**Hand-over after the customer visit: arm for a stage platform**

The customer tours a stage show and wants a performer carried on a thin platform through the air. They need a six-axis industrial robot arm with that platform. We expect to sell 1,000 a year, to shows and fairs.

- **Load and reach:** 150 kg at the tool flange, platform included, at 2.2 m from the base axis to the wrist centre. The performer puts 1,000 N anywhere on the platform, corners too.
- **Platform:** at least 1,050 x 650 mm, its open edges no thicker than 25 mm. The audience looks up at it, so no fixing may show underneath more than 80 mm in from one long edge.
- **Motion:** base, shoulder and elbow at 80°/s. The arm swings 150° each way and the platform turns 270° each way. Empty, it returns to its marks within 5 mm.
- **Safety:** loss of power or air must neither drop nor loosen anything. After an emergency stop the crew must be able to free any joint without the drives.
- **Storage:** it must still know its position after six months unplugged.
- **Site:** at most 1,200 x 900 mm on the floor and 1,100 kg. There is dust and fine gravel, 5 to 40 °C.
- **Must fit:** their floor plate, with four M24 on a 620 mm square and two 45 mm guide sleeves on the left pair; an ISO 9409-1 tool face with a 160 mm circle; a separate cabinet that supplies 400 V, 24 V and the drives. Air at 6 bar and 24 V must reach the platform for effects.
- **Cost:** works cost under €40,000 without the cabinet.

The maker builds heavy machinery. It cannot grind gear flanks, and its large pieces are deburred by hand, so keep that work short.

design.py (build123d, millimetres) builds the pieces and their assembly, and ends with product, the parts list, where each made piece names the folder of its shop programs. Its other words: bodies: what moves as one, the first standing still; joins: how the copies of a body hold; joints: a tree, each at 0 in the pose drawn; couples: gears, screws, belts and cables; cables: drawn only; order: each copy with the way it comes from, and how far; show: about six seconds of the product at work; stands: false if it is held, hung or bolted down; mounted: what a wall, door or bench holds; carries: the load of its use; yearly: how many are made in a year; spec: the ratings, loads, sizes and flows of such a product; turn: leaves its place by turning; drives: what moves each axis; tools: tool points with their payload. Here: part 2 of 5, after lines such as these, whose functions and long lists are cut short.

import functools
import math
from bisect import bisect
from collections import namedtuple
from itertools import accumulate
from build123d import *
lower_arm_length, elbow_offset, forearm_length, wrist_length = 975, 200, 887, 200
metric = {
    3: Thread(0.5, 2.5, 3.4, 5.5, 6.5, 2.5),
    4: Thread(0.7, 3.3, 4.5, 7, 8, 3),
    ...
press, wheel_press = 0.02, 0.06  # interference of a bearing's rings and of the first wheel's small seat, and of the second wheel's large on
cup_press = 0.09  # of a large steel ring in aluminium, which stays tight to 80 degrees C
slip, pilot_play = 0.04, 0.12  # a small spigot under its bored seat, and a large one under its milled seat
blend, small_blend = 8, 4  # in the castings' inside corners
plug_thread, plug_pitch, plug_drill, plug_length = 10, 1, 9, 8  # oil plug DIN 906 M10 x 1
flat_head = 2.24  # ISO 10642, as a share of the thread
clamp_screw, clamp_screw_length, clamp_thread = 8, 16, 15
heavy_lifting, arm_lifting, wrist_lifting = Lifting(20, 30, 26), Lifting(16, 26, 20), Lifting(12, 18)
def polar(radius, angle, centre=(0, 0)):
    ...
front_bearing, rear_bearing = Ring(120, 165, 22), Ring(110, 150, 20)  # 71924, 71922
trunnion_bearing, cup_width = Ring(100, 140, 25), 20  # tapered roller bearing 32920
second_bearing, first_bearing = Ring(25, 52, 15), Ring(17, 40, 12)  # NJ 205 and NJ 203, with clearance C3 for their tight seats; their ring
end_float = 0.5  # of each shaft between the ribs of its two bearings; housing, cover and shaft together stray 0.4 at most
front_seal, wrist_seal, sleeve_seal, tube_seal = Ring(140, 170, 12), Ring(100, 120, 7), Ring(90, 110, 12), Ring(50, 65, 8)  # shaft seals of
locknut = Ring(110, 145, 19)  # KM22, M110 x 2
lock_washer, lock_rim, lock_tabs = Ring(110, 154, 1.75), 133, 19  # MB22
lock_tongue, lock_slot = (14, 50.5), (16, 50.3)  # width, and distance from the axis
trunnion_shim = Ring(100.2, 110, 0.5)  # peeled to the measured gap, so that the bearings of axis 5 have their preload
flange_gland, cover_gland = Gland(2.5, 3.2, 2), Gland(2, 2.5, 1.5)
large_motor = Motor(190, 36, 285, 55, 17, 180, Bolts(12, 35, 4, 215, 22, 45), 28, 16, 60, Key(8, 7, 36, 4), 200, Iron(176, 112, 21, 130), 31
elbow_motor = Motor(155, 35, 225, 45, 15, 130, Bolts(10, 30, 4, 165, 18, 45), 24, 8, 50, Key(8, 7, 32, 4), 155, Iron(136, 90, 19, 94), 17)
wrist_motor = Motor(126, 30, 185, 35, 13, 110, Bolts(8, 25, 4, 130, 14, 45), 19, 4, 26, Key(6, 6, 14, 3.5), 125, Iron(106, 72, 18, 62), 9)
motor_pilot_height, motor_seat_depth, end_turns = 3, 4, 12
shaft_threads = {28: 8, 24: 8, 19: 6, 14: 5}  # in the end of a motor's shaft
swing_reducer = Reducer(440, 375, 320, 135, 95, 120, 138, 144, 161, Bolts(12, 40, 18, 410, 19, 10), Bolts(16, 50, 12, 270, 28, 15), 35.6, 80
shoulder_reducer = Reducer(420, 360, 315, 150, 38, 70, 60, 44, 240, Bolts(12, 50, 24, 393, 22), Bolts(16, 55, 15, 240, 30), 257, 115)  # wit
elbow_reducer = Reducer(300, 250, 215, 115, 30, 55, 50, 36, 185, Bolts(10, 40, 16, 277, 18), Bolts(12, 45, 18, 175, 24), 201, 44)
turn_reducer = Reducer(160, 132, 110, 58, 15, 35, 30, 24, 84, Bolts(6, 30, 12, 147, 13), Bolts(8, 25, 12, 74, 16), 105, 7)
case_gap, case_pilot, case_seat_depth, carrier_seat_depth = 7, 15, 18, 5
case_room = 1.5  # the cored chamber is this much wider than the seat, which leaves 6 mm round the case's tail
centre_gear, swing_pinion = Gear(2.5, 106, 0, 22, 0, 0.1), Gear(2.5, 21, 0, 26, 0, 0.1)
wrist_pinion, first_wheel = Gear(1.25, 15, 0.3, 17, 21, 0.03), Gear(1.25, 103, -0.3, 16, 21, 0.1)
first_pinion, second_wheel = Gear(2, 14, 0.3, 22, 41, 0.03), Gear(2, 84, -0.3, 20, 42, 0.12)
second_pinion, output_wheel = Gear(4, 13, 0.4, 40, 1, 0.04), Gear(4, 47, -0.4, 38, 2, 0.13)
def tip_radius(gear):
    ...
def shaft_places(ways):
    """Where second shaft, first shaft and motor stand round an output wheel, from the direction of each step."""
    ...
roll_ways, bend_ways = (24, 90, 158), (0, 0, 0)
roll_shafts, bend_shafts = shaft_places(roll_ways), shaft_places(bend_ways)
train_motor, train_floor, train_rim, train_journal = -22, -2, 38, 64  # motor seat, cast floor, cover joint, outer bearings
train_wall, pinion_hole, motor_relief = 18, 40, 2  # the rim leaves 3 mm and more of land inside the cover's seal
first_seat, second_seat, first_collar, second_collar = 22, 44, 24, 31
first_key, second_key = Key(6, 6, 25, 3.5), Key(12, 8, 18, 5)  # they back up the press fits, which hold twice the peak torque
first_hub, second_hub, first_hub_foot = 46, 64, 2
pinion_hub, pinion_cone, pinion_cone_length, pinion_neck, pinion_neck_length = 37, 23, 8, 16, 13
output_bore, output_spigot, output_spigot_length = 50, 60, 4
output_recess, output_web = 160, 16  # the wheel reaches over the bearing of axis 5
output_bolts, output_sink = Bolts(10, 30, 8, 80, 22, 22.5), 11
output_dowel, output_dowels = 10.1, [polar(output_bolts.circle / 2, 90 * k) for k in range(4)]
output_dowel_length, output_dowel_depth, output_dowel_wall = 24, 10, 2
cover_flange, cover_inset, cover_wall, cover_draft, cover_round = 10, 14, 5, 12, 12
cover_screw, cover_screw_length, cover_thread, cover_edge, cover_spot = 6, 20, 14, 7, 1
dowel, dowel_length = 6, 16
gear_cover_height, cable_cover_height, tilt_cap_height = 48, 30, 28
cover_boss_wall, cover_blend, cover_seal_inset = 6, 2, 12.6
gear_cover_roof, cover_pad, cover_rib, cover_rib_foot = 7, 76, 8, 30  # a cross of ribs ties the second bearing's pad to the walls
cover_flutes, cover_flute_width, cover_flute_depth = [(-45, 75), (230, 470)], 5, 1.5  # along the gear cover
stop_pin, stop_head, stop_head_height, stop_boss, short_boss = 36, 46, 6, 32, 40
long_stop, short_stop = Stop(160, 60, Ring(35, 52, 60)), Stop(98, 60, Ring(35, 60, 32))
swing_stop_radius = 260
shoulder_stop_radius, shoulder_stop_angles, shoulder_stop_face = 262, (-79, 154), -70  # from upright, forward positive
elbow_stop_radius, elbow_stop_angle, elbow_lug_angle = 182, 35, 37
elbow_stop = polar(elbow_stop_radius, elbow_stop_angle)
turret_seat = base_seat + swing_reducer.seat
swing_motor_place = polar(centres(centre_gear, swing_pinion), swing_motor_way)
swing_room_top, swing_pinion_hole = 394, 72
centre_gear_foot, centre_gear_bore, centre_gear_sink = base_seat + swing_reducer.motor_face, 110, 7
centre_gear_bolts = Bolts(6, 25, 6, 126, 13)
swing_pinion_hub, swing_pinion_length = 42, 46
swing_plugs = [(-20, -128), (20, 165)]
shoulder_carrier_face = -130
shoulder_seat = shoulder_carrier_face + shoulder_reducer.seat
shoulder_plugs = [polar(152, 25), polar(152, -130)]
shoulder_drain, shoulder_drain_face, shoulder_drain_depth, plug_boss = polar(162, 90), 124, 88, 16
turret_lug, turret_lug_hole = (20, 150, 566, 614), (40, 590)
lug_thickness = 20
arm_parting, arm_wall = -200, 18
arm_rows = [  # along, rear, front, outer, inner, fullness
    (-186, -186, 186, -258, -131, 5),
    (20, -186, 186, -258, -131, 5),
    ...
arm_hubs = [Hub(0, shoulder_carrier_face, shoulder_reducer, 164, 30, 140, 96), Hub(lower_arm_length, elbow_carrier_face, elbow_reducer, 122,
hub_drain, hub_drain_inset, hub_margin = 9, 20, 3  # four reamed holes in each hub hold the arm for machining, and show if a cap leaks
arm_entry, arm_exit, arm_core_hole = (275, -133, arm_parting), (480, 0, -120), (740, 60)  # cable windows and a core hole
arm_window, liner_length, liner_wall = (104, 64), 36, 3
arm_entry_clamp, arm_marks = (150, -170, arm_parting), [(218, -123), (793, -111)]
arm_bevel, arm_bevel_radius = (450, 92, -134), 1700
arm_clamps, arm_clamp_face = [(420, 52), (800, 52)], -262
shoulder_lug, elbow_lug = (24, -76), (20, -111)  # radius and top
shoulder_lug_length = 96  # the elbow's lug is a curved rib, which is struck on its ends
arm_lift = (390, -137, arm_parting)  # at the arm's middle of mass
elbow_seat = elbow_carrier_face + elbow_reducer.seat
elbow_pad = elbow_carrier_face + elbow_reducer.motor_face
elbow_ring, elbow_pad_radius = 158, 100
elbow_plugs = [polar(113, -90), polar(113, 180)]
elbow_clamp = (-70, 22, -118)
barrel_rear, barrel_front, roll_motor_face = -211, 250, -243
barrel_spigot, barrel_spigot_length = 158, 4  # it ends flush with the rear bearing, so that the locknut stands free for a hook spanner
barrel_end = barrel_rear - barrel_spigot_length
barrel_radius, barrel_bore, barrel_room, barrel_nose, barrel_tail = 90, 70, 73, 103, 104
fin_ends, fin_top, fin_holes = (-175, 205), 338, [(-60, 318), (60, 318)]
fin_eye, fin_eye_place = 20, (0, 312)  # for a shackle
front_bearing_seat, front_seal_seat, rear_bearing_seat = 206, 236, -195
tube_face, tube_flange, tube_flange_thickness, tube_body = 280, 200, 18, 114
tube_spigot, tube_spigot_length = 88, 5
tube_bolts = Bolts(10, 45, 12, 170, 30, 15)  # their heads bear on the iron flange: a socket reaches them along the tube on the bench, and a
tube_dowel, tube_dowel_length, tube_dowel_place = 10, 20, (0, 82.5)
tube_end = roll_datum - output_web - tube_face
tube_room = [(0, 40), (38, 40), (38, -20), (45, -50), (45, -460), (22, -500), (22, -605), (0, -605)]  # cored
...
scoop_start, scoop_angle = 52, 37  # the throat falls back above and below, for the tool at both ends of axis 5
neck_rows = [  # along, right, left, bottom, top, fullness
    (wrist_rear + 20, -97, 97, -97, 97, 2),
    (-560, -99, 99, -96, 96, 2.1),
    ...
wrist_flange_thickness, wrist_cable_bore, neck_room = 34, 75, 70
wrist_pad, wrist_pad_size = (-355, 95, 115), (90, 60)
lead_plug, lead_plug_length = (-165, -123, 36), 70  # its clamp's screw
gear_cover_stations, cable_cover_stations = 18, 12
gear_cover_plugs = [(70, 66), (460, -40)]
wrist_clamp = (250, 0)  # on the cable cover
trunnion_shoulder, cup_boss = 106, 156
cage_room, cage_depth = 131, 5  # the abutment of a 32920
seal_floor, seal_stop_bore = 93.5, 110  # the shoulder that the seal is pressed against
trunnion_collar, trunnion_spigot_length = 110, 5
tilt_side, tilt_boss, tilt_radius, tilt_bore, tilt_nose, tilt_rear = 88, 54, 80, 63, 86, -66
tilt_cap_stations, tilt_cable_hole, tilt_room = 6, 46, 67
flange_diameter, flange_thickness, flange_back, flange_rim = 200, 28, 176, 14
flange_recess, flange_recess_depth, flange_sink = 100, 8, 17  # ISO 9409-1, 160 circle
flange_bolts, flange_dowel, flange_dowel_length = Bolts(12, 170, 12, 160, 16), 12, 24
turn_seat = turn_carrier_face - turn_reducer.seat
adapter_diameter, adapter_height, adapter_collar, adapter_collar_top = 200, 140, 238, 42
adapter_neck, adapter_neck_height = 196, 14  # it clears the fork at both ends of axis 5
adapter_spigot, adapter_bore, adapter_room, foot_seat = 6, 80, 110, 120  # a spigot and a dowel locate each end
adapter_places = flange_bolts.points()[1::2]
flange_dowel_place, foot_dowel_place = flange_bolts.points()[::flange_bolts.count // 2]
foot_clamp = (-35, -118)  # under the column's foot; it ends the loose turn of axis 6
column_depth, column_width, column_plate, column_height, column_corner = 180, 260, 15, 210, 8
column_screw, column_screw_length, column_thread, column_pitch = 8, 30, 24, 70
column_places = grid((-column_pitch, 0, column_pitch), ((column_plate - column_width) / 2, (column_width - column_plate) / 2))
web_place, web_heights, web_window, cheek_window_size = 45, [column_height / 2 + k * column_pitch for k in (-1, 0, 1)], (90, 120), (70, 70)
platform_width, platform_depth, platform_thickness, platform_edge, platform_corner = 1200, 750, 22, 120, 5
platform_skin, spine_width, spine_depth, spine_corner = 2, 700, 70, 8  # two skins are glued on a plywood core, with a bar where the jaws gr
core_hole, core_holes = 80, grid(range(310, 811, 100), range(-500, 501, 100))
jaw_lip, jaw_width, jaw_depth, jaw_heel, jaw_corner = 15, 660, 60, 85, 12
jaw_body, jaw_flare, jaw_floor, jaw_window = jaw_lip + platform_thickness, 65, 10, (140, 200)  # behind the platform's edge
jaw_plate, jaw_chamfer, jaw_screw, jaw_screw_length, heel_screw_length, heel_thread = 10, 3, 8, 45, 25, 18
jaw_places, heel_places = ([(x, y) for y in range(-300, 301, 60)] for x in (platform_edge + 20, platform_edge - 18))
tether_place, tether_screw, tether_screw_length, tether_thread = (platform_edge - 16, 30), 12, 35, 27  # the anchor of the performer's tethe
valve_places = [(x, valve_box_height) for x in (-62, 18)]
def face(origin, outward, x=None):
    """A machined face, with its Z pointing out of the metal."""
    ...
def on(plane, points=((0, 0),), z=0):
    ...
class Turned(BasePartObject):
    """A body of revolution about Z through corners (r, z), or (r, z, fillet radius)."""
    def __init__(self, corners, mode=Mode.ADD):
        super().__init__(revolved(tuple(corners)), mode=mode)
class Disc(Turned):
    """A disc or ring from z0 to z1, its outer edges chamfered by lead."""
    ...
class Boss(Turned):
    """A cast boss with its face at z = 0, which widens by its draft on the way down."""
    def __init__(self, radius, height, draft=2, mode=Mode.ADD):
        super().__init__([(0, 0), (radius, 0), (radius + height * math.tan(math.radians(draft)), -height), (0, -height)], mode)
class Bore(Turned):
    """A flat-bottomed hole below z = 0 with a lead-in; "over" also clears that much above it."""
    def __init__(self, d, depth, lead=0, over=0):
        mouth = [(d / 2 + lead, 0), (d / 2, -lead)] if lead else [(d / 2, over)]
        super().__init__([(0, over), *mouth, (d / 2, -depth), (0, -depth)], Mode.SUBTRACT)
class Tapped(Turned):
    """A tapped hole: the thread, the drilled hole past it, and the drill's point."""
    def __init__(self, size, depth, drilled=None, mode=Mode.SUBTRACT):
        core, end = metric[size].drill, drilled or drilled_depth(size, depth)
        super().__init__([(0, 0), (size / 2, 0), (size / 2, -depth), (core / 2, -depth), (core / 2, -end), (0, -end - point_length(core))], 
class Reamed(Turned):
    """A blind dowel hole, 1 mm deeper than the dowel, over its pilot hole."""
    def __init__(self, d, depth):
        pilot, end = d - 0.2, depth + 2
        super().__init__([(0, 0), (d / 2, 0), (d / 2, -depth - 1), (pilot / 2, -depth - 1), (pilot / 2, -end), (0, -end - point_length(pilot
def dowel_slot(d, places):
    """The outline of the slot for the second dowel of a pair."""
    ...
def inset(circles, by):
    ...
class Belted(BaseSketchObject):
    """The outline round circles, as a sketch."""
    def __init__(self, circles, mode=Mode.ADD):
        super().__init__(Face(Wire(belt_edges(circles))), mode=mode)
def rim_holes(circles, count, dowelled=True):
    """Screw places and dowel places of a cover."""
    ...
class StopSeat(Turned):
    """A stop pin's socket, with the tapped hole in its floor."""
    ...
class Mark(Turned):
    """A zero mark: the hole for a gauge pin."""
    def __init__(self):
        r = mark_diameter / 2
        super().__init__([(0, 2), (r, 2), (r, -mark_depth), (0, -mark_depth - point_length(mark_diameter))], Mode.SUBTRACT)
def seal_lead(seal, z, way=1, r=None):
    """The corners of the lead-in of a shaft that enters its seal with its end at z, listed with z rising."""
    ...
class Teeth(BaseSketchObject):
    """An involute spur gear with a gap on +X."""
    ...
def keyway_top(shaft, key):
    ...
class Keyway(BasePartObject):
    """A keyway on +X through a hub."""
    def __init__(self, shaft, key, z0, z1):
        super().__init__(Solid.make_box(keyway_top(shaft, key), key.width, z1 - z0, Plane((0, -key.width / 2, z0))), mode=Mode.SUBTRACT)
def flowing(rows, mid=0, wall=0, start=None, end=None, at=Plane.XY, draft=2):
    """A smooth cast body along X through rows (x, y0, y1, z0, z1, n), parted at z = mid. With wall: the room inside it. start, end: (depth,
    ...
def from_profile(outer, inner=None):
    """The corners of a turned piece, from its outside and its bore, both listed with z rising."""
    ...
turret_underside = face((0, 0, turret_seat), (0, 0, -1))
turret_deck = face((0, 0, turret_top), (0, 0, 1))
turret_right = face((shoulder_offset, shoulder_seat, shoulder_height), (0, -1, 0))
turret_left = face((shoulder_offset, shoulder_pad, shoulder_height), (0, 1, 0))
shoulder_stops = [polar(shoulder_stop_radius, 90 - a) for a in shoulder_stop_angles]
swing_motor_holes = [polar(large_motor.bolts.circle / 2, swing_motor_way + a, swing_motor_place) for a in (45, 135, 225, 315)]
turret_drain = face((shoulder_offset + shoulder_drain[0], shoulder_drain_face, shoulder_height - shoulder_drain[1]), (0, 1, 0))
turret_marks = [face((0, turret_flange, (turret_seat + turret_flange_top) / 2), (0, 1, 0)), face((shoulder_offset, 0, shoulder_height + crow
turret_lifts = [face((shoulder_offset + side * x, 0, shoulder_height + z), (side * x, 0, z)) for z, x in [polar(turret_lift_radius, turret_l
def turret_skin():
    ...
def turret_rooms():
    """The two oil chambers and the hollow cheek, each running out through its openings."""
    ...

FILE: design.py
def make_turret():
    with BuildPart() as part:
        add(turret_skin())
        add(list(turret_rooms()), mode=Mode.SUBTRACT)
        for seat, reducer in ((turret_underside, swing_reducer), (turret_right, shoulder_reducer)):
            with on(seat):
                Bore(reducer.body, case_seat_depth, 1)
            with on(seat, reducer.case_bolts.points()):
                Tapped(reducer.case_bolts.size, reducer.case_bolts.depth)
        with on(turret_underside, [(swing_stop_radius, 0)]):
            StopSeat(long_stop)
        with on(turret_right, shoulder_stops, shoulder_seat - shoulder_stop_face):
            StopSeat(short_stop)
        for pad, place, holes in ((turret_deck, swing_motor_place, swing_motor_holes), (turret_left, (0, 0), large_motor.bolts.points())):
            with on(pad, [place]):
                Bore(large_motor.pilot, motor_seat_depth, 0.5)
            with on(pad, holes):
                Tapped(large_motor.bolts.size, large_motor.bolts.depth)
        with on(turret_deck, [swing_motor_place]):
            Bore(swing_pinion_hole - 6, 14)
        with on(turret_underside, z=turret_seat - swing_room_top):
            Bore(sleeve_seal.outer + 2, 0, over=1)
            Bore(sleeve_seal.outer, sleeve_seal.width + 1, 1)
        with on(turret_deck, swing_plugs):
            Bore(plug_thread, 45)
        with on(turret_left, shoulder_plugs):
            Bore(plug_thread, 75)
        with on(turret_drain):
            Bore(plug_thread, plug_length + 4)
            Bore(plug_drill, shoulder_drain_depth)
        with Locations(*turret_marks):
            Mark()
        with Locations(*turret_lifts):
            Tapped(heavy_lifting.size, heavy_lifting.depth)
        with on(face((0, lug_thickness / 2, 0), (0, 1, 0)), [(turret_lug_hole[0], -turret_lug_hole[1])]):
            Bore(clamp_screw, lug_thickness)
    return part.part


# ================================================================ lower arm
arm_outer = face((0, 0, 0), (0, 0, -1))
arm_bevel_at = Pos(*arm_bevel) * Rot(45, 0, 0) * Pos(0, arm_bevel_radius, 0)  # along the inner front edge
arm_windows = [face(arm_entry, (0, -1, 0)), face(arm_exit, (0, 0, 1))]
arm_clamp_seat = face(arm_entry_clamp, (0, -1, 0), (-1, 0, 0))
lower_arm_marks = [face((x, 0, z), (0, 0, 1)) for x, z in arm_marks]
hub_drains = [[polar(hub.relief - hub_drain_inset, 45 + 90 * k, (hub.x, 0)) for k in range(4)] for hub in arm_hubs]
arm_lift_seat = face(arm_lift, (0, -1, 0))


def arm_lugs():
    """What the dampers of axes 2 and 3 meet."""
    radius, top = shoulder_lug
    with BuildPart() as shoulder:
        with BuildSketch(Plane.XY.offset(top)):
            with Locations((shoulder_stop_radius - radius + shoulder_lug_length / 2, 0)):
                SlotOverall(shoulder_lug_length, 2 * radius)
        extrude(amount=-60, taper=-2)
        fillet(shoulder.edges().group_by(Axis.Z)[-1], small_blend)
    radius, top = elbow_lug
    with BuildPart() as elbow:
        with BuildSketch(Plane.XY.offset(arm_parting)) as foot:
            with Locations((lower_arm_length, 0)):
                SlotArc(Edge.make_circle(elbow_stop_radius, start_angle=180 - elbow_lug_angle, end_angle=180 + elbow_lug_angle), 2 * (radius + (top - arm_parting) * math.tan(math.radians(2))))
        extrude(amount=top - arm_parting, taper=2)
        fillet(elbow.edges().group_by(Axis.Z)[-1], small_blend)
        extrude(foot.sketch, amount=-25, taper=20)
    return shoulder.part, elbow.part


@functools.cache
def lower_arm_skin():
    with BuildPart() as part:
        add(flowing(arm_rows, arm_parting, start=(arm_rows[0][2], "barrel"), end=(arm_rows[-1][2], "barrel")))
        with Locations(arm_bevel_at):
            Cylinder(arm_bevel_radius, 300, mode=Mode.SUBTRACT)
        for hub in arm_hubs:
            with Locations((hub.x, 0, hub.face + carrier_seat_depth)):
                Boss(hub.radius, hub.face + carrier_seat_depth - arm_parting - 5, 4)
        for lug, radius in zip(arm_lugs(), (small_blend, blend)):
            add(lug)
            fillet(part.edges(Select.NEW).filter_by(lambda edge: edge.center().Z > arm_parting + 15), radius)
        with on(arm_outer, [(x, -y) for x, y in arm_clamps], -arm_clamp_face):
            Boss(20, 24, 15)
        fillet(part.edges(Select.NEW), small_blend)
        with on(arm_clamp_seat):
            Boss(15, 18, 15)
        with on(arm_lift_seat):
            Boss(arm_lifting.pad, 18, 15)
    return part.part


def window_plug(z0, z1, wall=0):
    """The room of a cable window, which narrows outward by its draft."""
    with BuildPart() as part:
        with BuildSketch(Plane.XY.offset(z0)):
            SlotOverall(*[size - 2 * (wall + z0 * math.tan(math.radians(2))) for size in arm_window])
        extrude(amount=z1 - z0, taper=2)
    return part.part


@functools.cache
def lower_arm_rooms():
    """The hollow beam with its windows, and the dish behind each hub."""
    with BuildPart() as beam:
        add(flowing(arm_rows[2:9], arm_parting, arm_wall))
        with Locations(arm_bevel_at):
            Cylinder(arm_bevel_radius + arm_wall, 300, mode=Mode.SUBTRACT)
        for hub in arm_hubs:
            with Locations((hub.x, 0, 0)):
                Disc(2 * (hub.dish + 26), -300, -50, mode=Mode.SUBTRACT)
        with Locations(*arm_windows):
            add(window_plug(-45, 50))
        with on(arm_outer, [(arm_core_hole[0], 0)], 280):
            Boss(arm_core_hole[1] / 2 - 1, 60)
    dishes = []
    for hub in arm_hubs:
        floor = hub.face - hub.wall - 3
        with BuildPart() as dish:
            with Locations((hub.x, 0, 0)):
                Turned([(0, floor), (hub.dish + 1, floor, 5), (hub.dish - 2, -290), (0, -290)])
        dishes.append(dish.part)
    return beam.part, *dishes


@functools.cache
def hub_reliefs():
    with BuildPart() as part:
        for hub in arm_hubs:
            with Locations((hub.x, 0, hub.face)):
                Turned([(0, -7), (hub.relief - 5, -7), (hub.relief + 5, 13), (0, 13)])
    return part.part


def make_lower_arm():
    with BuildPart() as part:
        add(lower_arm_skin())
        add([*lower_arm_rooms(), hub_reliefs()], mode=Mode.SUBTRACT)
        for hub in arm_hubs:
            bolts = hub.reducer.carrier_bolts
            with on(Plane.XY, [(hub.x, 0)], hub.face + carrier_seat_depth):
                Bore(2 * (hub.radius + hub_margin), 0, over=10)
                Bore(hub.reducer.carrier, carrier_seat_depth, 1)
            with on(Plane.XY, bolts.points((hub.x, 0)), hub.face):
                Bore(metric[bolts.size].clear, hub.wall + 4)
            with on(arm_outer, bolts.points((hub.x, 0)), hub.wall - hub.face):
                Bore(metric[bolts.size].sink, 0, over=4)
        with on(Plane.XY, sum(hub_drains, []), shoulder_carrier_face):
            Bore(hub_drain, 70)
        with on(arm_outer, [(x, -y) for x, y in arm_clamps], -arm_clamp_face):
            Tapped(clamp_screw, clamp_thread)
        with on(arm_clamp_seat):
            Tapped(clamp_screw, clamp_thread)
        with on(arm_lift_seat):
            Bore(arm_lifting.size, arm_lifting.depth)
        with Locations(*lower_arm_marks):
            Mark()
    return part.part


# ================================================================ elbow housing and forearm
elbow_right = face((0, elbow_seat, 0), (0, -1, 0))
elbow_left = face((0, elbow_pad, 0), (0, 1, 0))
barrel_axis = face((0, 0, elbow_offset), (1, 0, 0))
barrel_mouth = face((barrel_front, 0, elbow_offset), (1, 0, 0))
barrel_back = face((barrel_rear, 0, elbow_offset), (-1, 0, 0), (0, 0, 1))
elbow_clamp_seat = face(elbow_clamp, (0, 1, 0))
elbow_marks = [face((0, -60, -elbow_ring - 1), (0, 0, -1)), face((barrel_front - 15, -barrel_nose, elbow_offset), (0, -1, 0))]


@functools.cache
def elbow_housing_skin():
    with BuildPart() as part:
        with on(barrel_axis):
            Turned([(0, barrel_end), (barrel_tail, barrel_end), (barrel_tail, barrel_rear + 26, 10), (barrel_radius, barrel_rear + 70, 50), (barrel_radius, barrel_front - 120, 80),
                    (barrel_nose, barrel_front - 60, 40), (barrel_nose, barrel_front), (0, barrel_front)])
        with on(face((0, 0, 0), (0, 1, 0))):
            Turned([(0, elbow_seat), (elbow_ring, elbow_seat), (elbow_ring + 3, 0), (elbow_ring + 2, 12, 8), (elbow_pad_radius + 4, 16, small_blend), (elbow_pad_radius, elbow_pad), (0, elbow_pad)])
        with BuildSketch(Plane.XZ) as saddle:  # joins ring and barrel
            Polygon((-150, 30), (150, 30), (200, 190), (-195, 190), align=None)
            fillet(saddle.vertices(), 25)
        extrude(amount=72, taper=4)
        extrude(saddle.sketch, amount=-8, taper=4)
        with on(elbow_right, [elbow_stop]):
            Boss(short_boss, -elbow_seat, 1.5)
        with on(elbow_clamp_seat):
            Boss(15, 12, 15)
        with BuildSketch(Plane.XZ) as fin:  # carries the cable clamps
            Polygon((fin_ends[0] - 25, 270), (fin_ends[1] + 25, 270), (fin_ends[1], fin_top), (fin_ends[0] + 60, fin_top), align=None)
            fillet(fin.vertices().group_by(Axis.Y)[-1], 20)
        extrude(amount=lug_thickness / 2, taper=3, both=True)
    return part.part


@functools.cache
def elbow_housing_rooms():
    with BuildPart() as barrel:
        wide = front_bearing.outer / 2 - 3
        with on(barrel_axis):
            Turned([(0, barrel_end - 52), (barrel_bore, barrel_end - 50), (barrel_bore, rear_bearing_seat + 22), (barrel_room, rear_bearing_seat + 34), (barrel_room, front_bearing_seat + 2),
                    (wide, front_bearing_seat + 4), (wide, barrel_front + 50), (0, barrel_front + 52)])
    with BuildPart() as chamber:
        r, wide, step = elbow_reducer.body / 2 - 3, elbow_reducer.body / 2 + case_room, elbow_seat + case_seat_depth - 1
        with on(face((0, 0, 0), (0, 1, 0))):
            Turned([(0, elbow_seat - 40), (r - 1, elbow_seat - 40), (r, step), (wide, step), (wide, -32, 10), (95, -3, 10), (30, -2), (29, elbow_pad + 30), (0, elbow_pad + 30)])
    return barrel.part, chamber.part


def make_elbow_housing():
    with BuildPart() as part:
        add(elbow_housing_skin())
        add(list(elbow_housing_rooms()), mode=Mode.SUBTRACT)
        with on(elbow_right):
            Bore(elbow_reducer.body, case_seat_depth, 1)
        with on(elbow_right, [elbow_stop]):
            StopSeat(short_stop)
        with on(elbow_left):
            Bore(elbow_motor.pilot, motor_seat_depth, 0.5)
        with on(barrel_mouth):
            Bore(front_seal.outer, barrel_front - front_seal_seat, 1)
            Bore(front_bearing.seat, barrel_front - front_bearing_seat)
        with on(barrel_back):
            r, top = (barrel_spigot - pilot_play) / 2, barrel_spigot_length
            Turned([(r, 0), (barrel_tail + 1, 0), (barrel_tail + 1, top), (r - 0.5, top), (r, top - 0.5)], Mode.SUBTRACT)
        with on(barrel_back, z=barrel_spigot_length):
            Bore(rear_bearing.seat, rear_bearing_seat - barrel_end, 1)
        with on(barrel_back, case_dowel_places):
            Reamed(case_dowel, case_dowel_length / 2)
        with BuildSketch(barrel_back):
            add(dowel_slot(case_dowel, case_dowel_places))
        extrude(amount=-case_dowel_length / 2 - 1, mode=Mode.SUBTRACT)
        for seat, bolts in ((elbow_right, elbow_reducer.case_bolts), (elbow_left, elbow_motor.bolts), (barrel_back, gear_case_bolts)):
            with on(seat, bolts.points()):
                Tapped(bolts.size, bolts.depth)
        with on(elbow_left, [(x, -z) for x, z in elbow_plugs]):
            Bore(plug_thread, 55)
        with on(Plane.XZ, fin_holes, lug_thickness / 2):
            Bore(clamp_screw, lug_thickness)
        with on(Plane.XZ, [fin_eye_place], lug_thickness / 2):
            Bore(fin_eye, lug_thickness)
        with on(elbow_clamp_seat):
            Tapped(clamp_screw, clamp_thread)
        with Locations(*elbow_marks):
            Mark()
    return part.part


tube_rear = face((0, 0, tube_end), (0, 0, -1))
tube_marks = [face((-tube_flange / 2, 0, -tube_flange_thickness / 2), (-1, 0, 0))]
tube_shoulder, tube_nut_face = front_bearing_seat + front_bearing.width - tube_face, rear_bearing_seat - rear_bearing.width - tube_face
tube_thread = (tube_nut_face - lock_washer.width - locknut.width - 2, tube_nut_face - 1)
lock_slot_floor = face((lock_slot[1], 0, tube_nut_face - 2), (1, 0, 0), (0, 0, -1))
lock_slot_length = locknut.width + lock_slot[0]


def wheel_spigot(z, way):
    """The corners of the spigot that centres an output wheel on a face at z, listed with z rising."""
    r, end = (output_spigot - slip) / 2, z + way * output_spigot_length
    return [(r, z), (r, end - way * 0.5), (r - 0.5, end)][::way]


def forearm_tube_profile():
    seal, nut, front, body, land, flange, spigot = (d / 2 for d in (wrist_seal.bore, locknut.bore, front_bearing.journal, tube_body, front_seal.bore, tube_flange, tube_spigot - slip))
    rear, seat, journal = rear_bearing.journal / 2, tube_nut_face + rear_bearing.width + 5, tube_shoulder - front_bearing.width - 3
    return [*wheel_spigot(tube_end, -1), *seal_lead(wrist_seal, tube_end), (seal, tube_thread[0]), (nut - 1.5, tube_thread[0]), (nut, tube_thread[0] + 1.5), (nut, tube_thread[1]),
            (nut - 1.5, tube_thread[1]), (nut - 1.5, tube_thread[1] + 4), (rear, tube_thread[1] + 4), (rear, seat), (rear + 1.5, seat), (body, seat + 2), (body, journal - 9), (front, journal), (front, tube_shoulder),
            *seal_lead(front_seal, tube_shoulder), (land, -tube_flange_thickness), (flange - 1, -tube_flange_thickness), (flange, 1 - tube_flange_thickness), (flange, -1), (flange - 1, 0),
            (spigot, 0), (spigot, tube_spigot_length - 1), (spigot - 1, tube_spigot_length)]


def make_forearm_tube():
    with BuildPart() as part:
        Turned(from_profile(forearm_tube_profile()))
        Turned(tube_room, Mode.SUBTRACT)
        with on(tube_rear, z=output_spigot_length):
            Bore(2 * tube_room[-2][0], output_spigot_length, 0.7)
        with on(tube_rear, output_bolts.points()):
            Tapped(output_bolts.size, output_bolts.depth)
        with on(tube_rear, output_dowels):
            Reamed(output_dowel, output_dowel_depth)
        with on(Plane.XY, tube_bolts.points()):
            Bore(metric[tube_bolts.size].clear, tube_flange_thickness)
        with BuildSketch(lock_slot_floor):  # for the lock washer's tongue
            SlotCenterPoint((lock_slot_length / 2, 0), (lock_slot_length, 0), lock_slot[0])
        extrude(amount=6, mode=Mode.SUBTRACT)
        with Locations(*tube_marks):
            Mark()
        with on(Plane.XY, [tube_dowel_place]):
            Reamed(tube_dowel, tube_dowel_length / 2)
    return part.part


# ================================================================ gear rooms of axes 4 and 5, and their covers
gear_case_screws, gear_case_dowels = rim_holes(gear_case_outline, gear_case_stations)
gear_cover_screws, gear_cover_dowels = rim_holes(wrist_outline, gear_cover_stations)
cable_cover_screws, _ = rim_holes(wrist_outline, cable_cover_stations, dowelled=False)
tilt_outline = [(0, 0, tilt_radius)]
tilt_cap_screws, _ = rim_holes(tilt_outline, tilt_cap_stations, dowelled=False)
motor_recess = (wrist_motor.side + 2 * motor_relief, wrist_motor.side + 2 * motor_relief, wrist_motor.corner + motor_relief)
gear_case_joint, gear_case_neck = face((0, 0, gear_case_face), (0, 0, -1)), gear_case_front - gear_case_face


class BearingSeat(Turned):
    """A blind seat in a cast face at train_floor, relieved behind the inner ring."""

    def __init__(self, bearing, spare=0, mode=Mode.SUBTRACT):
        r, floor = bearing.seat / 2, -bearing.width - spare
        super().__init__([(0, train_floor), (r + 1, train_floor), (r, train_floor - 1), (r, floor), (r - 4, floor), (r - 4, floor - 1), (0, floor - 1)], mode)


def train_bearings(ways):
    return zip(shaft_places(ways), (second_bearing, first_bearing))


@functools.cache
def train_cuts(ways):
    """What is machined in a gear room: bearing pockets and the motor's seat."""
    motor = shaft_places(ways)[2]
    with BuildPart() as part:
        with BuildSketch(Plane.XY.offset(train_motor)):
            with Locations(motor):
                RectangleRounded(*motor_recess)
        extrude(amount=-5)
        with on(Plane.XY, [motor], train_motor):
            Turned([(0, 0), (wrist_motor.pilot / 2 + 0.5, 0), (wrist_motor.pilot / 2, 0.5), (wrist_motor.pilot / 2, motor_seat_depth), (pinion_hole / 2, motor_seat_depth), (pinion_hole / 2, 22), (0, 22)])
        with on(arm_outer, [(x, -y) for x, y in wrist_motor.bolts.points(motor)], -train_motor):
            Tapped(wrist_motor.bolts.size, wrist_motor.bolts.depth, mode=Mode.ADD)
        for place, bearing in train_bearings(ways):
            with on(Plane.XY, [place]):
                BearingSeat(bearing, mode=Mode.ADD)
    return part.part


@functools.cache
def gear_case_skin():
    with BuildPart() as part:
        with BuildSketch(Plane.XY.offset(train_rim)):
            Belted(gear_case_outline)
        extrude(amount=gear_case_front - train_rim, taper=2)
        with on(gear_case_joint):
            Boss(barrel_tail, gear_case_neck + 1)
        fillet(part.edges(Select.NEW), small_blend)
        with on(gear_case_joint):
            Turned([(0, 0), (barrel_spigot / 2 - 1.5, 0), (barrel_spigot / 2 - 3, -gear_case_neck), (0, -gear_case_neck)], Mode.SUBTRACT)
    return part.part


@functools.cache
def gear_case_room():
    with BuildPart() as part:
        with BuildSketch(Plane.XY.offset(train_floor)):
            Belted(inset(gear_case_outline, train_wall))
        extrude(amount=train_rim - train_floor + 6, taper=-1.5)
        fillet(part.edges().group_by(Axis.Z)[0], 3)
        Turned([(0, gear_case_front - 6), (wrist_seal.bore / 2 + 2, gear_case_front - 6), (wrist_seal.bore / 2 + 3, 0), (0, 0)])
    return part.part


def make_gear_case():
    with BuildPart() as part:
        add(gear_case_skin())
        add([gear_case_room(), train_cuts(roll_ways)], mode=Mode.SUBTRACT)
        with on(gear_case_joint):
            Bore(barrel_spigot, gear_case_neck, 0.5)
        with on(Plane.XY, z=train_floor):
            Bore(wrist_seal.outer, wrist_seal.width + 1, 1)
        with on(Plane.XY, gear_case_bolts.points(), train_floor):
            Bore(gear_case_sink, train_floor - gear_case_sunk, over=4)
            Bore(metric[gear_case_bolts.size].clear, train_floor - gear_case_face)
        with on(Plane.XY, case_dowel_places, train_floor):
            Bore(case_dowel, train_floor - gear_case_face, over=1)
        with on(Plane.XY, gear_case_plugs, train_floor):
            Bore(plug_thread, 25)
        with on(Plane.XY, gear_case_screws, train_rim):
            Tapped(cover_screw, cover_thread)
        with on(Plane.XY, gear_case_dowels, train_rim):
            Reamed(dowel, dowel_length / 2)
    return part.part


Cover = namedtuple("Cover", "outline height screws bosses dowels ways plugs flutes", defaults=((), None, (), ()))  # the joint face is z = 0; bosses: (x, y, radius, foot)
cover_journal = train_journal - train_rim
cover_bearings = face((0, 0, cover_journal), (0, 0, -1))
seal_boss = (0, 0, tube_seal.outer / 2 + 7, cover_journal + 2)


def bearing_bosses(shafts):
    return [(*shafts[0], cover_pad / 2, cover_journal - train_floor), (*shafts[1], first_bearing.outer / 2 + cover_boss_wall, cover_journal - train_floor)]


def plug_bosses(places, height):
    return [(*place, 11, height - 14) for place in places]


roll_cover = Cover(gear_case_outline, gear_cover_height, gear_case_screws, [*bearing_bosses(roll_shafts), seal_boss, *plug_bosses(roll_cover_plugs, gear_cover_height)],
                   gear_case_dowels, roll_ways, roll_cover_plugs)
gear_cover = Cover(wrist_outline, gear_cover_height, gear_cover_screws, [*bearing_bosses(bend_shafts), *plug_bosses(gear_cover_plugs, gear_cover_height)],
                   gear_cover_dowels, bend_ways, gear_cover_plugs, cover_flutes)
cable_cover = Cover(wrist_outline, cable_cover_height, cable_cover_screws, plug_bosses([wrist_clamp], cable_cover_height))
tilt_cap = Cover(tilt_outline, tilt_cap_height, tilt_cap_screws, [])


def cover_skin(cover):
    with BuildPart() as part:
        with BuildSketch():
            Belted(cover.outline)
        extrude(amount=cover_flange, taper=3)
        rim_edges = part.edges().group_by(Axis.Z)[-1]
        with BuildSketch(Plane.XY.offset(cover_flange)):
            Belted(inset(cover.outline, cover_inset))
        extrude(amount=cover.height - cover_flange, taper=cover_draft)
        fillet(part.edges().filter_by_position(Axis.Z, cover_flange, cover_flange).filter_by(lambda edge: edge not in rim_edges), cover_blend)
        fillet(part.edges().group_by(Axis.Z)[-1], cover_round)
        for start, end in cover.flutes:
            with BuildSketch(Plane.XY.offset(cover.height)):
                with Locations(((start + end) / 2, 0)):
                    SlotOverall(end - start, cover_flute_width)
            extrude(amount=-cover_flute_depth, taper=25, mode=Mode.SUBTRACT)
    return part.part


def cover_room(cover):
    with BuildPart() as part:
        with BuildSketch():
            Belted(inset(cover.outline, cover_inset + cover_wall - 2))
        extrude(amount=cover.height - (gear_cover_roof if cover.ways else cover_wall), taper=cover_draft)
        fillet(part.edges().group_by(Axis.Z)[-1], cover_round - cover_wall)
        for x, y, radius, foot in cover.bosses:
            with on(arm_outer, [(x, -y)], -foot):
                Boss(radius, cover.height - foot, 4, Mode.SUBTRACT)
        for turn in (45, -45) if cover.ways else ():
            with BuildSketch(Plane.XY.offset(cover_rib_foot)):
                with Locations(shaft_places(cover.ways)[0]):
                    Rectangle(600, cover_rib, rotation=cover.ways[0] + turn)
            extrude(amount=cover.height - cover_rib_foot, taper=-4, mode=Mode.SUBTRACT)
    return part.part

def machined_cover(cover):
    with BuildPart() as part:
        add(cover_skin(cover))
        add(cover_room(cover), mode=Mode.SUBTRACT)
        with BuildSketch():  # the seal's groove runs inside the screws
            Belted(inset(cover.outline, cover_seal_inset - cover_gland.width / 2))
            Belted(inset(cover.outline, cover_seal_inset + cover_gland.width / 2), Mode.SUBTRACT)
        extrude(amount=cover_gland.depth, mode=Mode.SUBTRACT)
        with on(Plane.XY, cover.screws, cover_flange):
            Bore(metric[cover_screw].sink, cover_spot, over=cover_blend)
            Bore(metric[cover_screw].clear, cover_flange)
        if cover.ways:
            with on(Plane.XY, cover.dowels[:1], cover_flange):
                Bore(dowel, cover_flange)
            with BuildSketch():
                add(dowel_slot(dowel, cover.dowels))
            extrude(amount=cover_flange, mode=Mode.SUBTRACT)
            with on(Plane.XY, cover.plugs, cover.height):
                Bore(plug_thread, 15)
            for (x, y), bearing in train_bearings(cover.ways):
                with on(cover_bearings, [(x, -y)]):
                    BearingSeat(bearing, end_float)
    return part.part


def make_roll_cover():
    with BuildPart() as part:
        add(machined_cover(roll_cover))
        with on(Plane.XY, z=roll_cover.height):
            Bore(tube_seal.outer, tube_seal.width + 1, 1)
            Bore(cable_tube_collar, roll_cover.height)
    return part.part


def make_gear_cover():
    return machined_cover(gear_cover)


def make_cable_cover():
    with BuildPart() as part:
        add(machined_cover(cable_cover))
        with on(Plane.XY, [wrist_clamp], cable_cover.height):
            Bore(clamp_screw, 15)
    return part.part


def make_tilt_cap():
    return machined_cover(tilt_cap)


# ================================================================ wrist
bend_room = face((0, bend_datum, 0), (0, 1, 0), (-1, 0, 0))
wrist_cable_side = face((0, wrist_right, 0), (0, -1, 0), (-1, 0, 0))
wrist_back = face((wrist_rear, 0, 0), (-1, 0, 0))
wrist_locators = [(0, 0), (tube_dowel_place[0], -tube_dowel_place[1])]  # the forearm tube's spigot and dowel
cup_mouths = [face((0, side * (trunnion_shoulder + cup_width), 0), (0, side, 0)) for side in (1, -1)]
cup_boss_height = trunnion_shoulder + cup_width - bend_datum - train_floor
lead_clamp_seat = face(lead_plug, (0, -1, 0))
wrist_top = face(wrist_pad, (0, 0, 1))
seal_mouth = trunnion_shoulder - cage_depth
wrist_marks = [face((wrist_outline[0][2], -fork_gap - 10, 0), (1, 0, 0))]


@functools.cache
def wrist_housing_skin():
    with BuildPart() as part:
        with BuildSketch(bend_room.offset(train_rim)):
            Belted(wrist_outline)
        extrude(amount=wrist_right - wrist_left)
        for z in (-130, -scoop_start, 0, scoop_start, 130):  # the fork
            draft, scoop = abs(z) * math.tan(math.radians(fork_draft)), max(abs(z) - scoop_start, 0) / math.tan(math.radians(scoop_angle))
            with BuildSketch(Plane.XY.offset(z)):
                with Locations((fork_throat - draft - scoop, 0)):
                    RectangleRounded(500, 2 * (fork_gap + draft), fork_corner + draft, align=(Align.MIN, Align.CENTER))
        loft(ruled=True, mode=Mode.SUBTRACT)
        add(flowing(neck_rows))
        fillet(part.edges(Select.NEW), neck_blend)
        with on(wrist_back):
            Turned([(0, 0), (tube_flange / 2, 0), (tube_flange / 2, -wrist_flange_thickness + 6), (tube_flange / 2 - 12, -wrist_flange_thickness - 12), (0, -wrist_flange_thickness - 12)])
        with BuildSketch(wrist_top):
            RectangleRounded(*wrist_pad_size, 10)
        extrude(amount=-20, taper=-15)
    return part.part


@functools.cache
def wrist_housing_rooms():
    """The gear room on the left, and the cable way, motor room and neck that open to the right and the rear."""
    pocket, floor = inset(wrist_outline, train_wall), bend_datum + train_floor
    with BuildPart() as gears:
        with BuildSketch(bend_room.offset(train_floor)):
            Belted(pocket)
        extrude(amount=wrist_left - floor + 35)
        with on(cup_mouths[0]):
            Disc(cup_boss, -cup_boss_height, 0, mode=Mode.SUBTRACT)
    with BuildPart() as cables:
        with BuildSketch(wrist_cable_side.offset(35)):
            Belted(pocket)
        extrude(amount=-(35 - wrist_right - floor))
        with BuildSketch(wrist_cable_side) as motor_room:
            Belted(inset(wrist_outline, train_wall))
            nose = [(train_wall - fork_throat, side * (scoop_start - 4)) for side in (-1, 1)]
            Polygon(nose[0], polar(400, -scoop_angle, nose[0]), polar(400, scoop_angle, nose[1]), nose[1], align=None, mode=Mode.INTERSECT)
            fillet(motor_room.vertices().sort_by(Axis.X)[:4], 15)
        extrude(amount=wrist_right - bend_datum - train_motor + 3)
        with on(wrist_back):
            r, shoulder = wrist_cable_bore / 2 - 3, -wrist_flange_thickness - 3
            Turned([(0, 42), (r, 40), (r, shoulder), (neck_room, shoulder, small_blend), (neck_room, -150), (0, -150)])
        with on(cup_mouths[1]):
            Disc(cup_boss, -cup_boss_height, 0, mode=Mode.SUBTRACT)
        with on(lead_clamp_seat):
            Boss(14, 10, 10, Mode.SUBTRACT)
    return gears.part, cables.part


def make_wrist_housing():
    with BuildPart() as part:
        add(wrist_housing_skin())
        add(list(wrist_housing_rooms()), mode=Mode.SUBTRACT)
        with on(bend_room):
            add(train_cuts(bend_ways), mode=Mode.SUBTRACT)
        with Locations(*cup_mouths):
            Bore(trunnion_bearing.outer - cup_press, cup_width, 1)
            Bore(cage_room, cup_width + cage_depth)
        for mouth in cup_mouths:
            with on(mouth, z=-cup_width - cage_depth):
                Bore(wrist_seal.outer, seal_mouth - seal_floor, 0.5)
                Bore(seal_stop_bore, seal_mouth - fork_gap + 2)
        with on(bend_room, gear_cover_screws, train_rim):
            Tapped(cover_screw, cover_thread)
        with on(bend_room, gear_cover_dowels, train_rim):
            Reamed(dowel, dowel_length / 2)
        with on(wrist_cable_side, cable_cover_screws):
            Tapped(cover_screw, cover_thread)
        with on(wrist_back):
            Bore(tube_spigot, tube_spigot_length + 1, 1)
            Bore(wrist_cable_bore, wrist_flange_thickness + 4)
        with on(wrist_back, tube_bolts.points()):
            Tapped(tube_bolts.size, tube_bolts.depth)
        with on(wrist_top):
            Tapped(wrist_lifting.size, wrist_lifting.depth)
        with on(lead_clamp_seat):
            Tapped(clamp_screw, clamp_thread)
        with Locations(*wrist_marks):
            Mark()
        with on(wrist_back, wrist_locators[1:]):
            Reamed(tube_dowel, tube_dowel_length / 2)
        with BuildSketch(wrist_back):  # the spigot centres, and the dowel only clocks
            add(dowel_slot(tube_dowel, wrist_locators))
        extrude(amount=-tube_dowel_length / 2 - 1, mode=Mode.SUBTRACT)
    return part.part


tilt_front = face((turn_seat, 0, 0), (1, 0, 0))
tilt_back = face((tilt_rear, 0, 0), (-1, 0, 0))
tilt_sides = [face((0, side * tilt_side, 0), (0, side, 0)) for side in (1, -1)]
tilt_drilled = 44
tilt_marks = [face((turn_seat - 10, -tilt_nose, 0), (0, -1, 0)), face((turn_seat - 10, 0, tilt_nose), (0, 0, 1))]


@functools.cache
def tilt_housing_skin():
    with BuildPart() as part:
        with on(face((0, 0, 0), (1, 0, 0), (0, 0, 1))):
            Turned([(0, tilt_rear), (tilt_radius, tilt_rear), (tilt_radius, 60, 30), (tilt_radius - 4, 85, 30), (tilt_nose, turn_seat - 26, 10), (tilt_nose, turn_seat), (0, turn_seat)])
        for side in tilt_sides:
            with on(side):
                Boss(tilt_boss, 45, 8)
            fillet(part.edges(Select.NEW), blend)
    return part.part


@functools.cache
def tilt_housing_room():
    with BuildPart() as part:
        with on(face((0, 0, 0), (1, 0, 0))):
            step = turn_seat - case_seat_depth + 1
            Turned([(0, tilt_rear - 37), (tilt_bore, tilt_rear - 35), (tilt_bore, tilt_rear + 20), (tilt_room, tilt_rear + 26), (tilt_room, step), (tilt_bore, step), (tilt_bore, turn_seat + 35),
                    (0, turn_seat + 37)])
    return part.part


def make_tilt_housing():
    with BuildPart() as part:
        add(tilt_housing_skin())
        add(tilt_housing_room(), mode=Mode.SUBTRACT)
        with on(tilt_front):
            Bore(turn_reducer.body, case_seat_depth, 1)
        with on(tilt_front, turn_reducer.case_bolts.points()):
            Tapped(turn_reducer.case_bolts.size, turn_reducer.case_bolts.depth)
        with on(tilt_back, tilt_cap_screws):
            Tapped(cover_screw, cover_thread)
        for side in tilt_sides:
            with on(side):
                Bore(output_spigot, trunnion_spigot_length + 1, 1)
            with on(side, output_bolts.points()):
                Tapped(output_bolts.size, output_bolts.depth, tilt_drilled)
        with on(tilt_sides[1]):
            Bore(tilt_cable_hole, 32)
        with on(tilt_sides[0], output_dowels):
            Reamed(output_dowel, output_dowel_depth)
        with Locations(*tilt_marks):
            Mark()
    return part.part


trunnion_top = bend_datum + output_web - tilt_side
cone_back = trunnion_shoulder + trunnion_bearing.width


def trunnion_profile():
    spigot, journal, collar, neck = (output_spigot - slip) / 2, trunnion_bearing.journal / 2, trunnion_collar / 2, cone_back + trunnion_shim.width - tilt_side
    outer = [(spigot - 0.5, -trunnion_spigot_length), (spigot, 0.5 - trunnion_spigot_length), (spigot, 0), *seal_lead(wrist_seal, 0, r=journal), (journal, neck), (collar, neck),
             (collar, trunnion_top - 0.5), (collar - 0.5, trunnion_top), *wheel_spigot(trunnion_top, 1)]
    return outer, plain_bore(output_bore, -trunnion_spigot_length, trunnion_top + output_spigot_length, 2)


def make_trunnion():
    with BuildPart() as part:
        Turned(from_profile(*trunnion_profile()))
        with on(Plane.XY, output_bolts.points(), trunnion_top):
            Bore(metric[output_bolts.size].clear, trunnion_top)
        with on(Plane.XY, output_dowels, trunnion_top):
            Bore(output_dowel, trunnion_top)
    return part.part


flange_marks = [face((-flange_diameter / 2, 0, -flange_rim / 2), (-1, 0, 0))]


def tool_flange_profile():
    r, back, seat, recess, low = flange_diameter / 2, flange_back / 2, turn_reducer.carrier / 2, flange_recess / 2, -flange_thickness - carrier_seat_depth + 1
    outer = [(back, low), (r, -flange_rim), (r, -1), (r - 1, 0)]
    inner = [(seat + 0.5, low), (seat, low + 0.5), (seat, -flange_thickness), (20, -flange_thickness), (20, -flange_recess_depth), (recess, -flange_recess_depth), (recess, -1), (recess + 1, 0)]
    return outer, inner


def make_tool_flange():
    bolts = turn_reducer.carrier_bolts
    with BuildPart() as part:
        Turned(from_profile(*tool_flange_profile()))
        with on(Plane.XY, bolts.points()):
            Bore(metric[bolts.size].sink, flange_sink)
            Bore(metric[bolts.size].clear, flange_thickness)
        with on(Plane.XY, flange_bolts.points()[1:]):
            Tapped(flange_bolts.size, flange_bolts.depth)
        with on(Plane.XY, flange_bolts.points()[:1]):
            Reamed(flange_dowel, flange_dowel_length / 2)
        with Locations(*flange_marks):
            Mark()
    return part.part


# ================================================================ gears and shafts
def toothed(gear, outer, inner=None):
    """A turned blank with its teeth cut."""
    with BuildPart() as gaps:
        with BuildSketch(Plane.XY.offset(gear.foot)):
            Circle(tip_radius(gear) + 1)
        extrude(amount=gear.width)
        with BuildSketch(Plane.XY.offset(gear.foot)):
            Teeth(gear)
        extrude(amount=gear.width, mode=Mode.SUBTRACT)
    with BuildPart() as part:
        Turned(from_profile([(r + 0.5 * (r == tip_radius(gear)), z) for r, z in outer], inner))
        add(gaps.part, mode=Mode.SUBTRACT)
    return part.part


def rim(gear):
    return [(tip_radius(gear), gear.foot), (tip_radius(gear), gear.foot + gear.width)]


def plain_bore(d, z0, z1, lead=0.5):
    return [(d / 2 + lead, z0), (d / 2, z0 + lead), (d / 2, z1 - lead), (d / 2 + lead, z1)]


def centre_gear_profile():
    return rim(centre_gear), plain_bore(centre_gear_bore, 0, centre_gear.width)


def make_centre_gear():
    with BuildPart() as part:
        add(toothed(centre_gear, *centre_gear_profile()))
        with on(Plane.XY, centre_gear_bolts.points(), centre_gear.width):
            Bore(metric[centre_gear_bolts.size].sink, centre_gear_sink)
            Bore(metric[centre_gear_bolts.size].clear, centre_gear.width)
    return part.part


def swing_pinion_profile():
    r = swing_pinion_hub / 2
    return [*rim(swing_pinion), (r, swing_pinion.width), (r, swing_pinion_length - 1), (r - 1, swing_pinion_length)], plain_bore(large_motor.shaft, 0, swing_pinion_length)


def make_swing_pinion():
    with BuildPart() as part:
        add(toothed(swing_pinion, *swing_pinion_profile()))
        Keyway(large_motor.shaft, large_motor.key, 0, swing_pinion_length)
    return part.part


pinion_back, pinion_floor = train_motor + wrist_motor.collar, train_motor + wrist_motor.reach + 1
pinion_top, pinion_keyway = wrist_pinion.foot + wrist_pinion.width, keyway_top(wrist_motor.shaft, wrist_motor.key)
pinion_keyway_length = (wrist_motor.reach - wrist_motor.collar + wrist_motor.key.length) / 2 + 0.5  # it ends just past the key, before the cone thins the hub


def wrist_pinion_profile():
    """The teeth stand on a hub that takes the motor's shaft; the neck and the cone between them let the hob run out."""
    r, neck, bore, screw = pinion_hub / 2, pinion_neck / 2, wrist_motor.shaft / 2, metric[shaft_threads[wrist_motor.shaft]].clear / 2
    shoulder = wrist_pinion.foot - pinion_neck_length
    outer = [(r - 0.5, pinion_back), (r, pinion_back + 0.5), (r, shoulder - pinion_cone_length), (pinion_cone / 2, shoulder), (neck, shoulder), (neck, wrist_pinion.foot), *rim(wrist_pinion)]
    return outer, [(bore + 0.5, pinion_back), (bore, pinion_back + 0.5), (bore, pinion_floor), (screw, pinion_floor), (screw, pinion_top)]


def make_wrist_pinion():
    with BuildPart() as part:
        add(toothed(wrist_pinion, *wrist_pinion_profile()))
        with BuildSketch(Plane.XY.offset(pinion_back)):  # the keyway is milled, so its bottom is round
            SlotCenterPoint((pinion_keyway / 2, 0), (pinion_keyway, 0), wrist_motor.key.width)
        extrude(amount=pinion_keyway_length, mode=Mode.SUBTRACT)
    return part.part


def first_wheel_profile():
    r, foot, top = first_hub / 2, first_wheel.foot, first_wheel.foot + first_wheel.width
    outer = [(r - 1, first_hub_foot), (r, first_hub_foot + 1), (r, foot), *rim(first_wheel), (r, top), (r, first_pinion.foot - 2), (r - 1, first_pinion.foot - 1)]
    return outer, plain_bore(first_seat, first_hub_foot, first_pinion.foot - 1)


def make_first_wheel():
    with BuildPart() as part:
        add(toothed(first_wheel, *first_wheel_profile()))
        Keyway(first_seat, first_key, 0, first_pinion.foot)
    return part.part


def second_wheel_profile():
    r, foot, top = second_hub / 2, second_wheel.foot, second_wheel.foot + second_wheel.width
    low = second_pinion.foot + second_pinion.width
    return [(r, low), (r, foot), *rim(second_wheel), (r, top), (r - 1, train_journal - 1)], plain_bore(second_seat, low, train_journal - 1)


def make_second_wheel():
    with BuildPart() as part:
        add(toothed(second_wheel, *second_wheel_profile()))
        Keyway(second_seat, second_key, 0, train_journal)
    return part.part


def journals(bearing):
    r, width = bearing.journal / 2, bearing.width
    return [(r - 0.5, -width), (r, 0.5 - width), (r, 0)], [(r, train_journal), (r, train_journal + width - 0.5), (r - 0.5, train_journal + width)]


def first_shaft_profile():
    low, high = journals(first_bearing)
    seat, collar, foot = (first_seat + press) / 2, first_collar / 2, first_pinion.foot
    return [*low, (seat - 0.5, 0), (seat, 1), (seat, foot - 1), (collar, foot - 1), (collar, foot), *rim(first_pinion), (collar, foot + first_pinion.width), (collar, train_journal), *high], None


def second_shaft_profile():
    low, high = journals(second_bearing)
    seat, collar, top = (second_seat + wheel_press) / 2, second_collar / 2, train_journal - 1
    return [*low, (collar, 0), (collar, second_pinion.foot), *rim(second_pinion), (seat, second_pinion.foot + second_pinion.width), (seat, top - 1), (seat - 0.5, top), (collar, top),
            (collar, train_journal), *high], None


first_key_place, second_key_place = 20, 52


def key_plane(shaft, key, z):
    """The floor of a keyseat on +X, with the key along its X."""
    return face((shaft / 2 - key.sunk, 0, z), (1, 0, 0), (0, 0, 1))


def pinion_shaft(gear, profile, seat, key, z):
    with BuildPart() as part:
        add(toothed(gear, *profile))
        with BuildSketch(key_plane(seat, key, z)):
            SlotOverall(key.length, key.width - press)
        extrude(amount=key.height, mode=Mode.SUBTRACT)
    return part.part


def make_first_shaft():
    return pinion_shaft(first_pinion, first_shaft_profile(), first_seat, first_key, first_key_place)


def make_second_shaft():
    return pinion_shaft(second_pinion, second_shaft_profile(), second_seat, second_key, second_key_place)


output_top = output_wheel.foot + output_wheel.width


def output_wheel_profile():
    recess, seat, floor = output_recess / 2, output_spigot / 2, output_web + output_spigot_length + 1
    return rim(output_wheel), [(recess, output_wheel.foot), (recess, output_web - 2), (recess - 2, output_web), (seat + 0.5, output_web), (seat, output_web + 0.5), (seat, floor),
                               *plain_bore(output_bore, floor, output_top)]


def make_output_wheel():
    with BuildPart() as part:
        add(toothed(output_wheel, *output_wheel_profile()))
        with on(Plane.XY, output_bolts.points(), output_top):
            Bore(metric[output_bolts.size].sink, output_sink)
            Bore(metric[output_bolts.size].clear, output_top - output_web)
        with on(Plane.XY, output_dowels, output_top):
            Bore(output_dowel, output_top - output_web)
    return part.part


def cable_tube_profile():
    r, collar, foot = output_bore / 2, cable_tube_collar / 2, output_web + output_spigot_length + 2
    outer = [(r - 0.5, foot), (r + press, foot + 2), (r + press, output_top), (collar, output_top), (collar, output_top + 3), (r, output_top + 3), *seal_lead(tube_seal, cable_tube_top, -1)]
    return outer, plain_bore(cable_tube_bore, foot, cable_tube_top, 1.5)


def make_cable_tube():
    with BuildPart() as part:
        Turned(from_profile(*cable_tube_profile()))
    return part.part


# ================================================================ tool and platform
def adapter_profile():
    r, collar, neck, top = adapter_diameter / 2, adapter_collar / 2, adapter_neck / 2, adapter_height + adapter_spigot
    lower, upper, bore, room = (flange_recess - pilot_play) / 2, (foot_seat - pilot_play) / 2, adapter_bore / 2, adapter_room / 2
    outer = [(lower - 1, -adapter_spigot), (lower, 1 - adapter_spigot), (lower, 0), (neck - 1, 0), (neck, 1), (neck, adapter_neck_height),
             (collar - 1, adapter_neck_height), (collar, adapter_neck_height + 1), (collar, adapter_collar_top - 1), (collar - 1, adapter_collar_top),
             (r, adapter_collar_top), (r, adapter_height - 1), (r - 1, adapter_height), (upper, adapter_height), (upper, top - 1), (upper - 1, top)]
    inner = [(bore + 1, -adapter_spigot), (bore, 1 - adapter_spigot), (bore, adapter_neck_height), (room, adapter_neck_height), (room, top - 1), (room + 1, top)]
    return outer, inner


adapter_ends = [face((0, 0, adapter_height), (0, 0, 1)), face((0, 0, 0), (0, 0, -1))]


def make_adapter():
    with BuildPart() as part:
        Turned(from_profile(*adapter_profile()))
        with on(adapter_ends[0], adapter_places):
            Bore(metric[flange_bolts.size].clear, adapter_height)
        for end, place in zip(adapter_ends, (foot_dowel_place, flange_dowel_place)):
            with on(end, [place]):
                Reamed(flange_dowel, flange_dowel_length / 2)
    return part.part


def column_foot_plate():
    with BuildPart() as part:
        with BuildSketch():
            RectangleRounded(column_depth + 10, column_width + 10, column_corner)
            with Locations(*adapter_places):
                Circle(metric[flange_bolts.size].clear / 2, mode=Mode.SUBTRACT)
            with Locations(*column_places):
                Circle(metric[column_screw].clear / 2, mode=Mode.SUBTRACT)
        extrude(amount=column_plate)
    return part.part


def make_column_foot():
    with BuildPart() as part:
        add(column_foot_plate())
        with on(face((0, 0, 0), (0, 0, -1))):
            Bore(foot_seat, column_plate, 1)
        with on(Plane.XY, [foot_dowel_place], column_plate):
            Bore(flange_dowel, column_plate)
        with on(Plane.XY, [foot_clamp], column_plate):
            Bore(clamp_screw, column_plate)
    return part.part


cheek_ends = [face((0, y, column_plate / 2), (0, way, 0)) for y, way in ((0, -1), (column_height, 1))]
web_edges = [face((way * (column_width / 2 - column_plate), 0, column_plate / 2), (way, 0, 0)) for way in (1, -1)]
cheek_holes = [(web_place, z) for z in web_heights]
cheek_window_place = (-25, 85)


def make_column_cheek():
    with BuildPart() as part:
        with BuildSketch():
            Rectangle(column_depth, column_height, align=(Align.CENTER, Align.MIN))
            with Locations(cheek_window_place):
                RectangleRounded(*cheek_window_size, 20, mode=Mode.SUBTRACT)
            with Locations(*cheek_holes, *valve_places):
                Circle(metric[column_screw].clear / 2, mode=Mode.SUBTRACT)
        extrude(amount=column_plate)
        for end in cheek_ends:
            with on(end, [(k * column_pitch, 0) for k in (-1, 0, 1)]):
                Tapped(column_screw, column_thread)
    return part.part


def make_column_web():
    with BuildPart() as part:
        with BuildSketch():
            Rectangle(column_width - 2 * column_plate, column_height - 10)
            RectangleRounded(*web_window, 20, mode=Mode.SUBTRACT)
        extrude(amount=column_plate)
        for edge in web_edges:
            with on(edge, [(z - column_height / 2, 0) for z in web_heights]):
                Tapped(column_screw, column_thread)
    return part.part


jaw_window_place = (-8, 0)


def lower_jaw_outline():
    stem, toe = column_width / 2 + 5, platform_edge + jaw_depth
    half = [(-column_depth / 2 - 5, stem), (jaw_heel - jaw_flare, stem), (jaw_heel, stem + jaw_flare), (jaw_heel, jaw_width / 2), (toe, jaw_width / 2)]
    return [(x, -y) for x, y in half] + half[::-1]


def make_lower_jaw():
    """A frame as high as the platform's face, with a lip under its edge."""
    with BuildPart() as part:
        with BuildSketch() as plate:
            Polygon(*lower_jaw_outline(), align=None)
            fillet(plate.vertices(), jaw_corner)
            with Locations(jaw_window_place):
                RectangleRounded(*jaw_window, 20, mode=Mode.SUBTRACT)
        extrude(amount=jaw_body)
        with Locations((platform_edge, 0, jaw_lip)):
            Box(jaw_depth, jaw_width, platform_thickness, align=(Align.MIN, Align.CENTER, Align.MIN), mode=Mode.SUBTRACT)
        with on(Plane.XY, column_places, jaw_body):
            Bore(metric[column_screw].sink, jaw_body - jaw_floor)
            Bore(metric[column_screw].clear, jaw_body)
        with on(Plane.XY, heel_places, jaw_body):
            Tapped(jaw_screw, heel_thread)
        with on(Plane.XY, [tether_place], jaw_body):
            Tapped(tether_screw, tether_thread)
        with on(Plane.XY, jaw_places, jaw_lip):
            Bore(jaw_screw, jaw_lip)
    return part.part


def make_upper_jaw():
    head, hole, depth = flat_head * jaw_screw / 2, metric[jaw_screw].clear / 2, platform_edge + jaw_depth - jaw_heel
    with BuildPart() as part:
        with BuildSketch():
            with Locations((jaw_heel + depth / 2, 0)):
                RectangleRounded(depth, jaw_width, jaw_corner)
        extrude(amount=jaw_plate)
        chamfer(part.edges().group_by(Axis.Z)[-1], jaw_chamfer)
        with on(Plane.XY, jaw_places + heel_places, jaw_plate):
            Turned([(0, 0), (head, 0), (hole, hole - head), (hole, -jaw_plate), (0, -jaw_plate)], Mode.SUBTRACT)
        with on(Plane.XY, [tether_place], jaw_plate):
            Bore(metric[tether_screw].clear, jaw_plate)
    return part.part


platform_middle, core_thickness = (platform_edge + platform_depth / 2, 0), platform_thickness - 2 * platform_skin


def make_platform():
    """The core between the skins."""
    with BuildPart() as part:
        with BuildSketch():
            with Locations(platform_middle):
                RectangleRounded(platform_depth, platform_width, platform_corner)
            with Locations((platform_edge, 0)):
                RectangleRounded(2 * spine_depth + 1, spine_width + 1, spine_corner, mode=Mode.SUBTRACT)
            with Locations(*core_holes):
                Circle(core_hole / 2, mode=Mode.SUBTRACT)
        extrude(amount=core_thickness)
    return part.part


def clamped_plate(middle, size, corner, thickness):
    with BuildPart() as part:
        with BuildSketch():
            with Locations(middle):
                RectangleRounded(*size, corner)
            with Locations(*jaw_places):
                Circle(metric[jaw_screw].clear / 2, mode=Mode.SUBTRACT)
        extrude(amount=thickness)
    return part.part
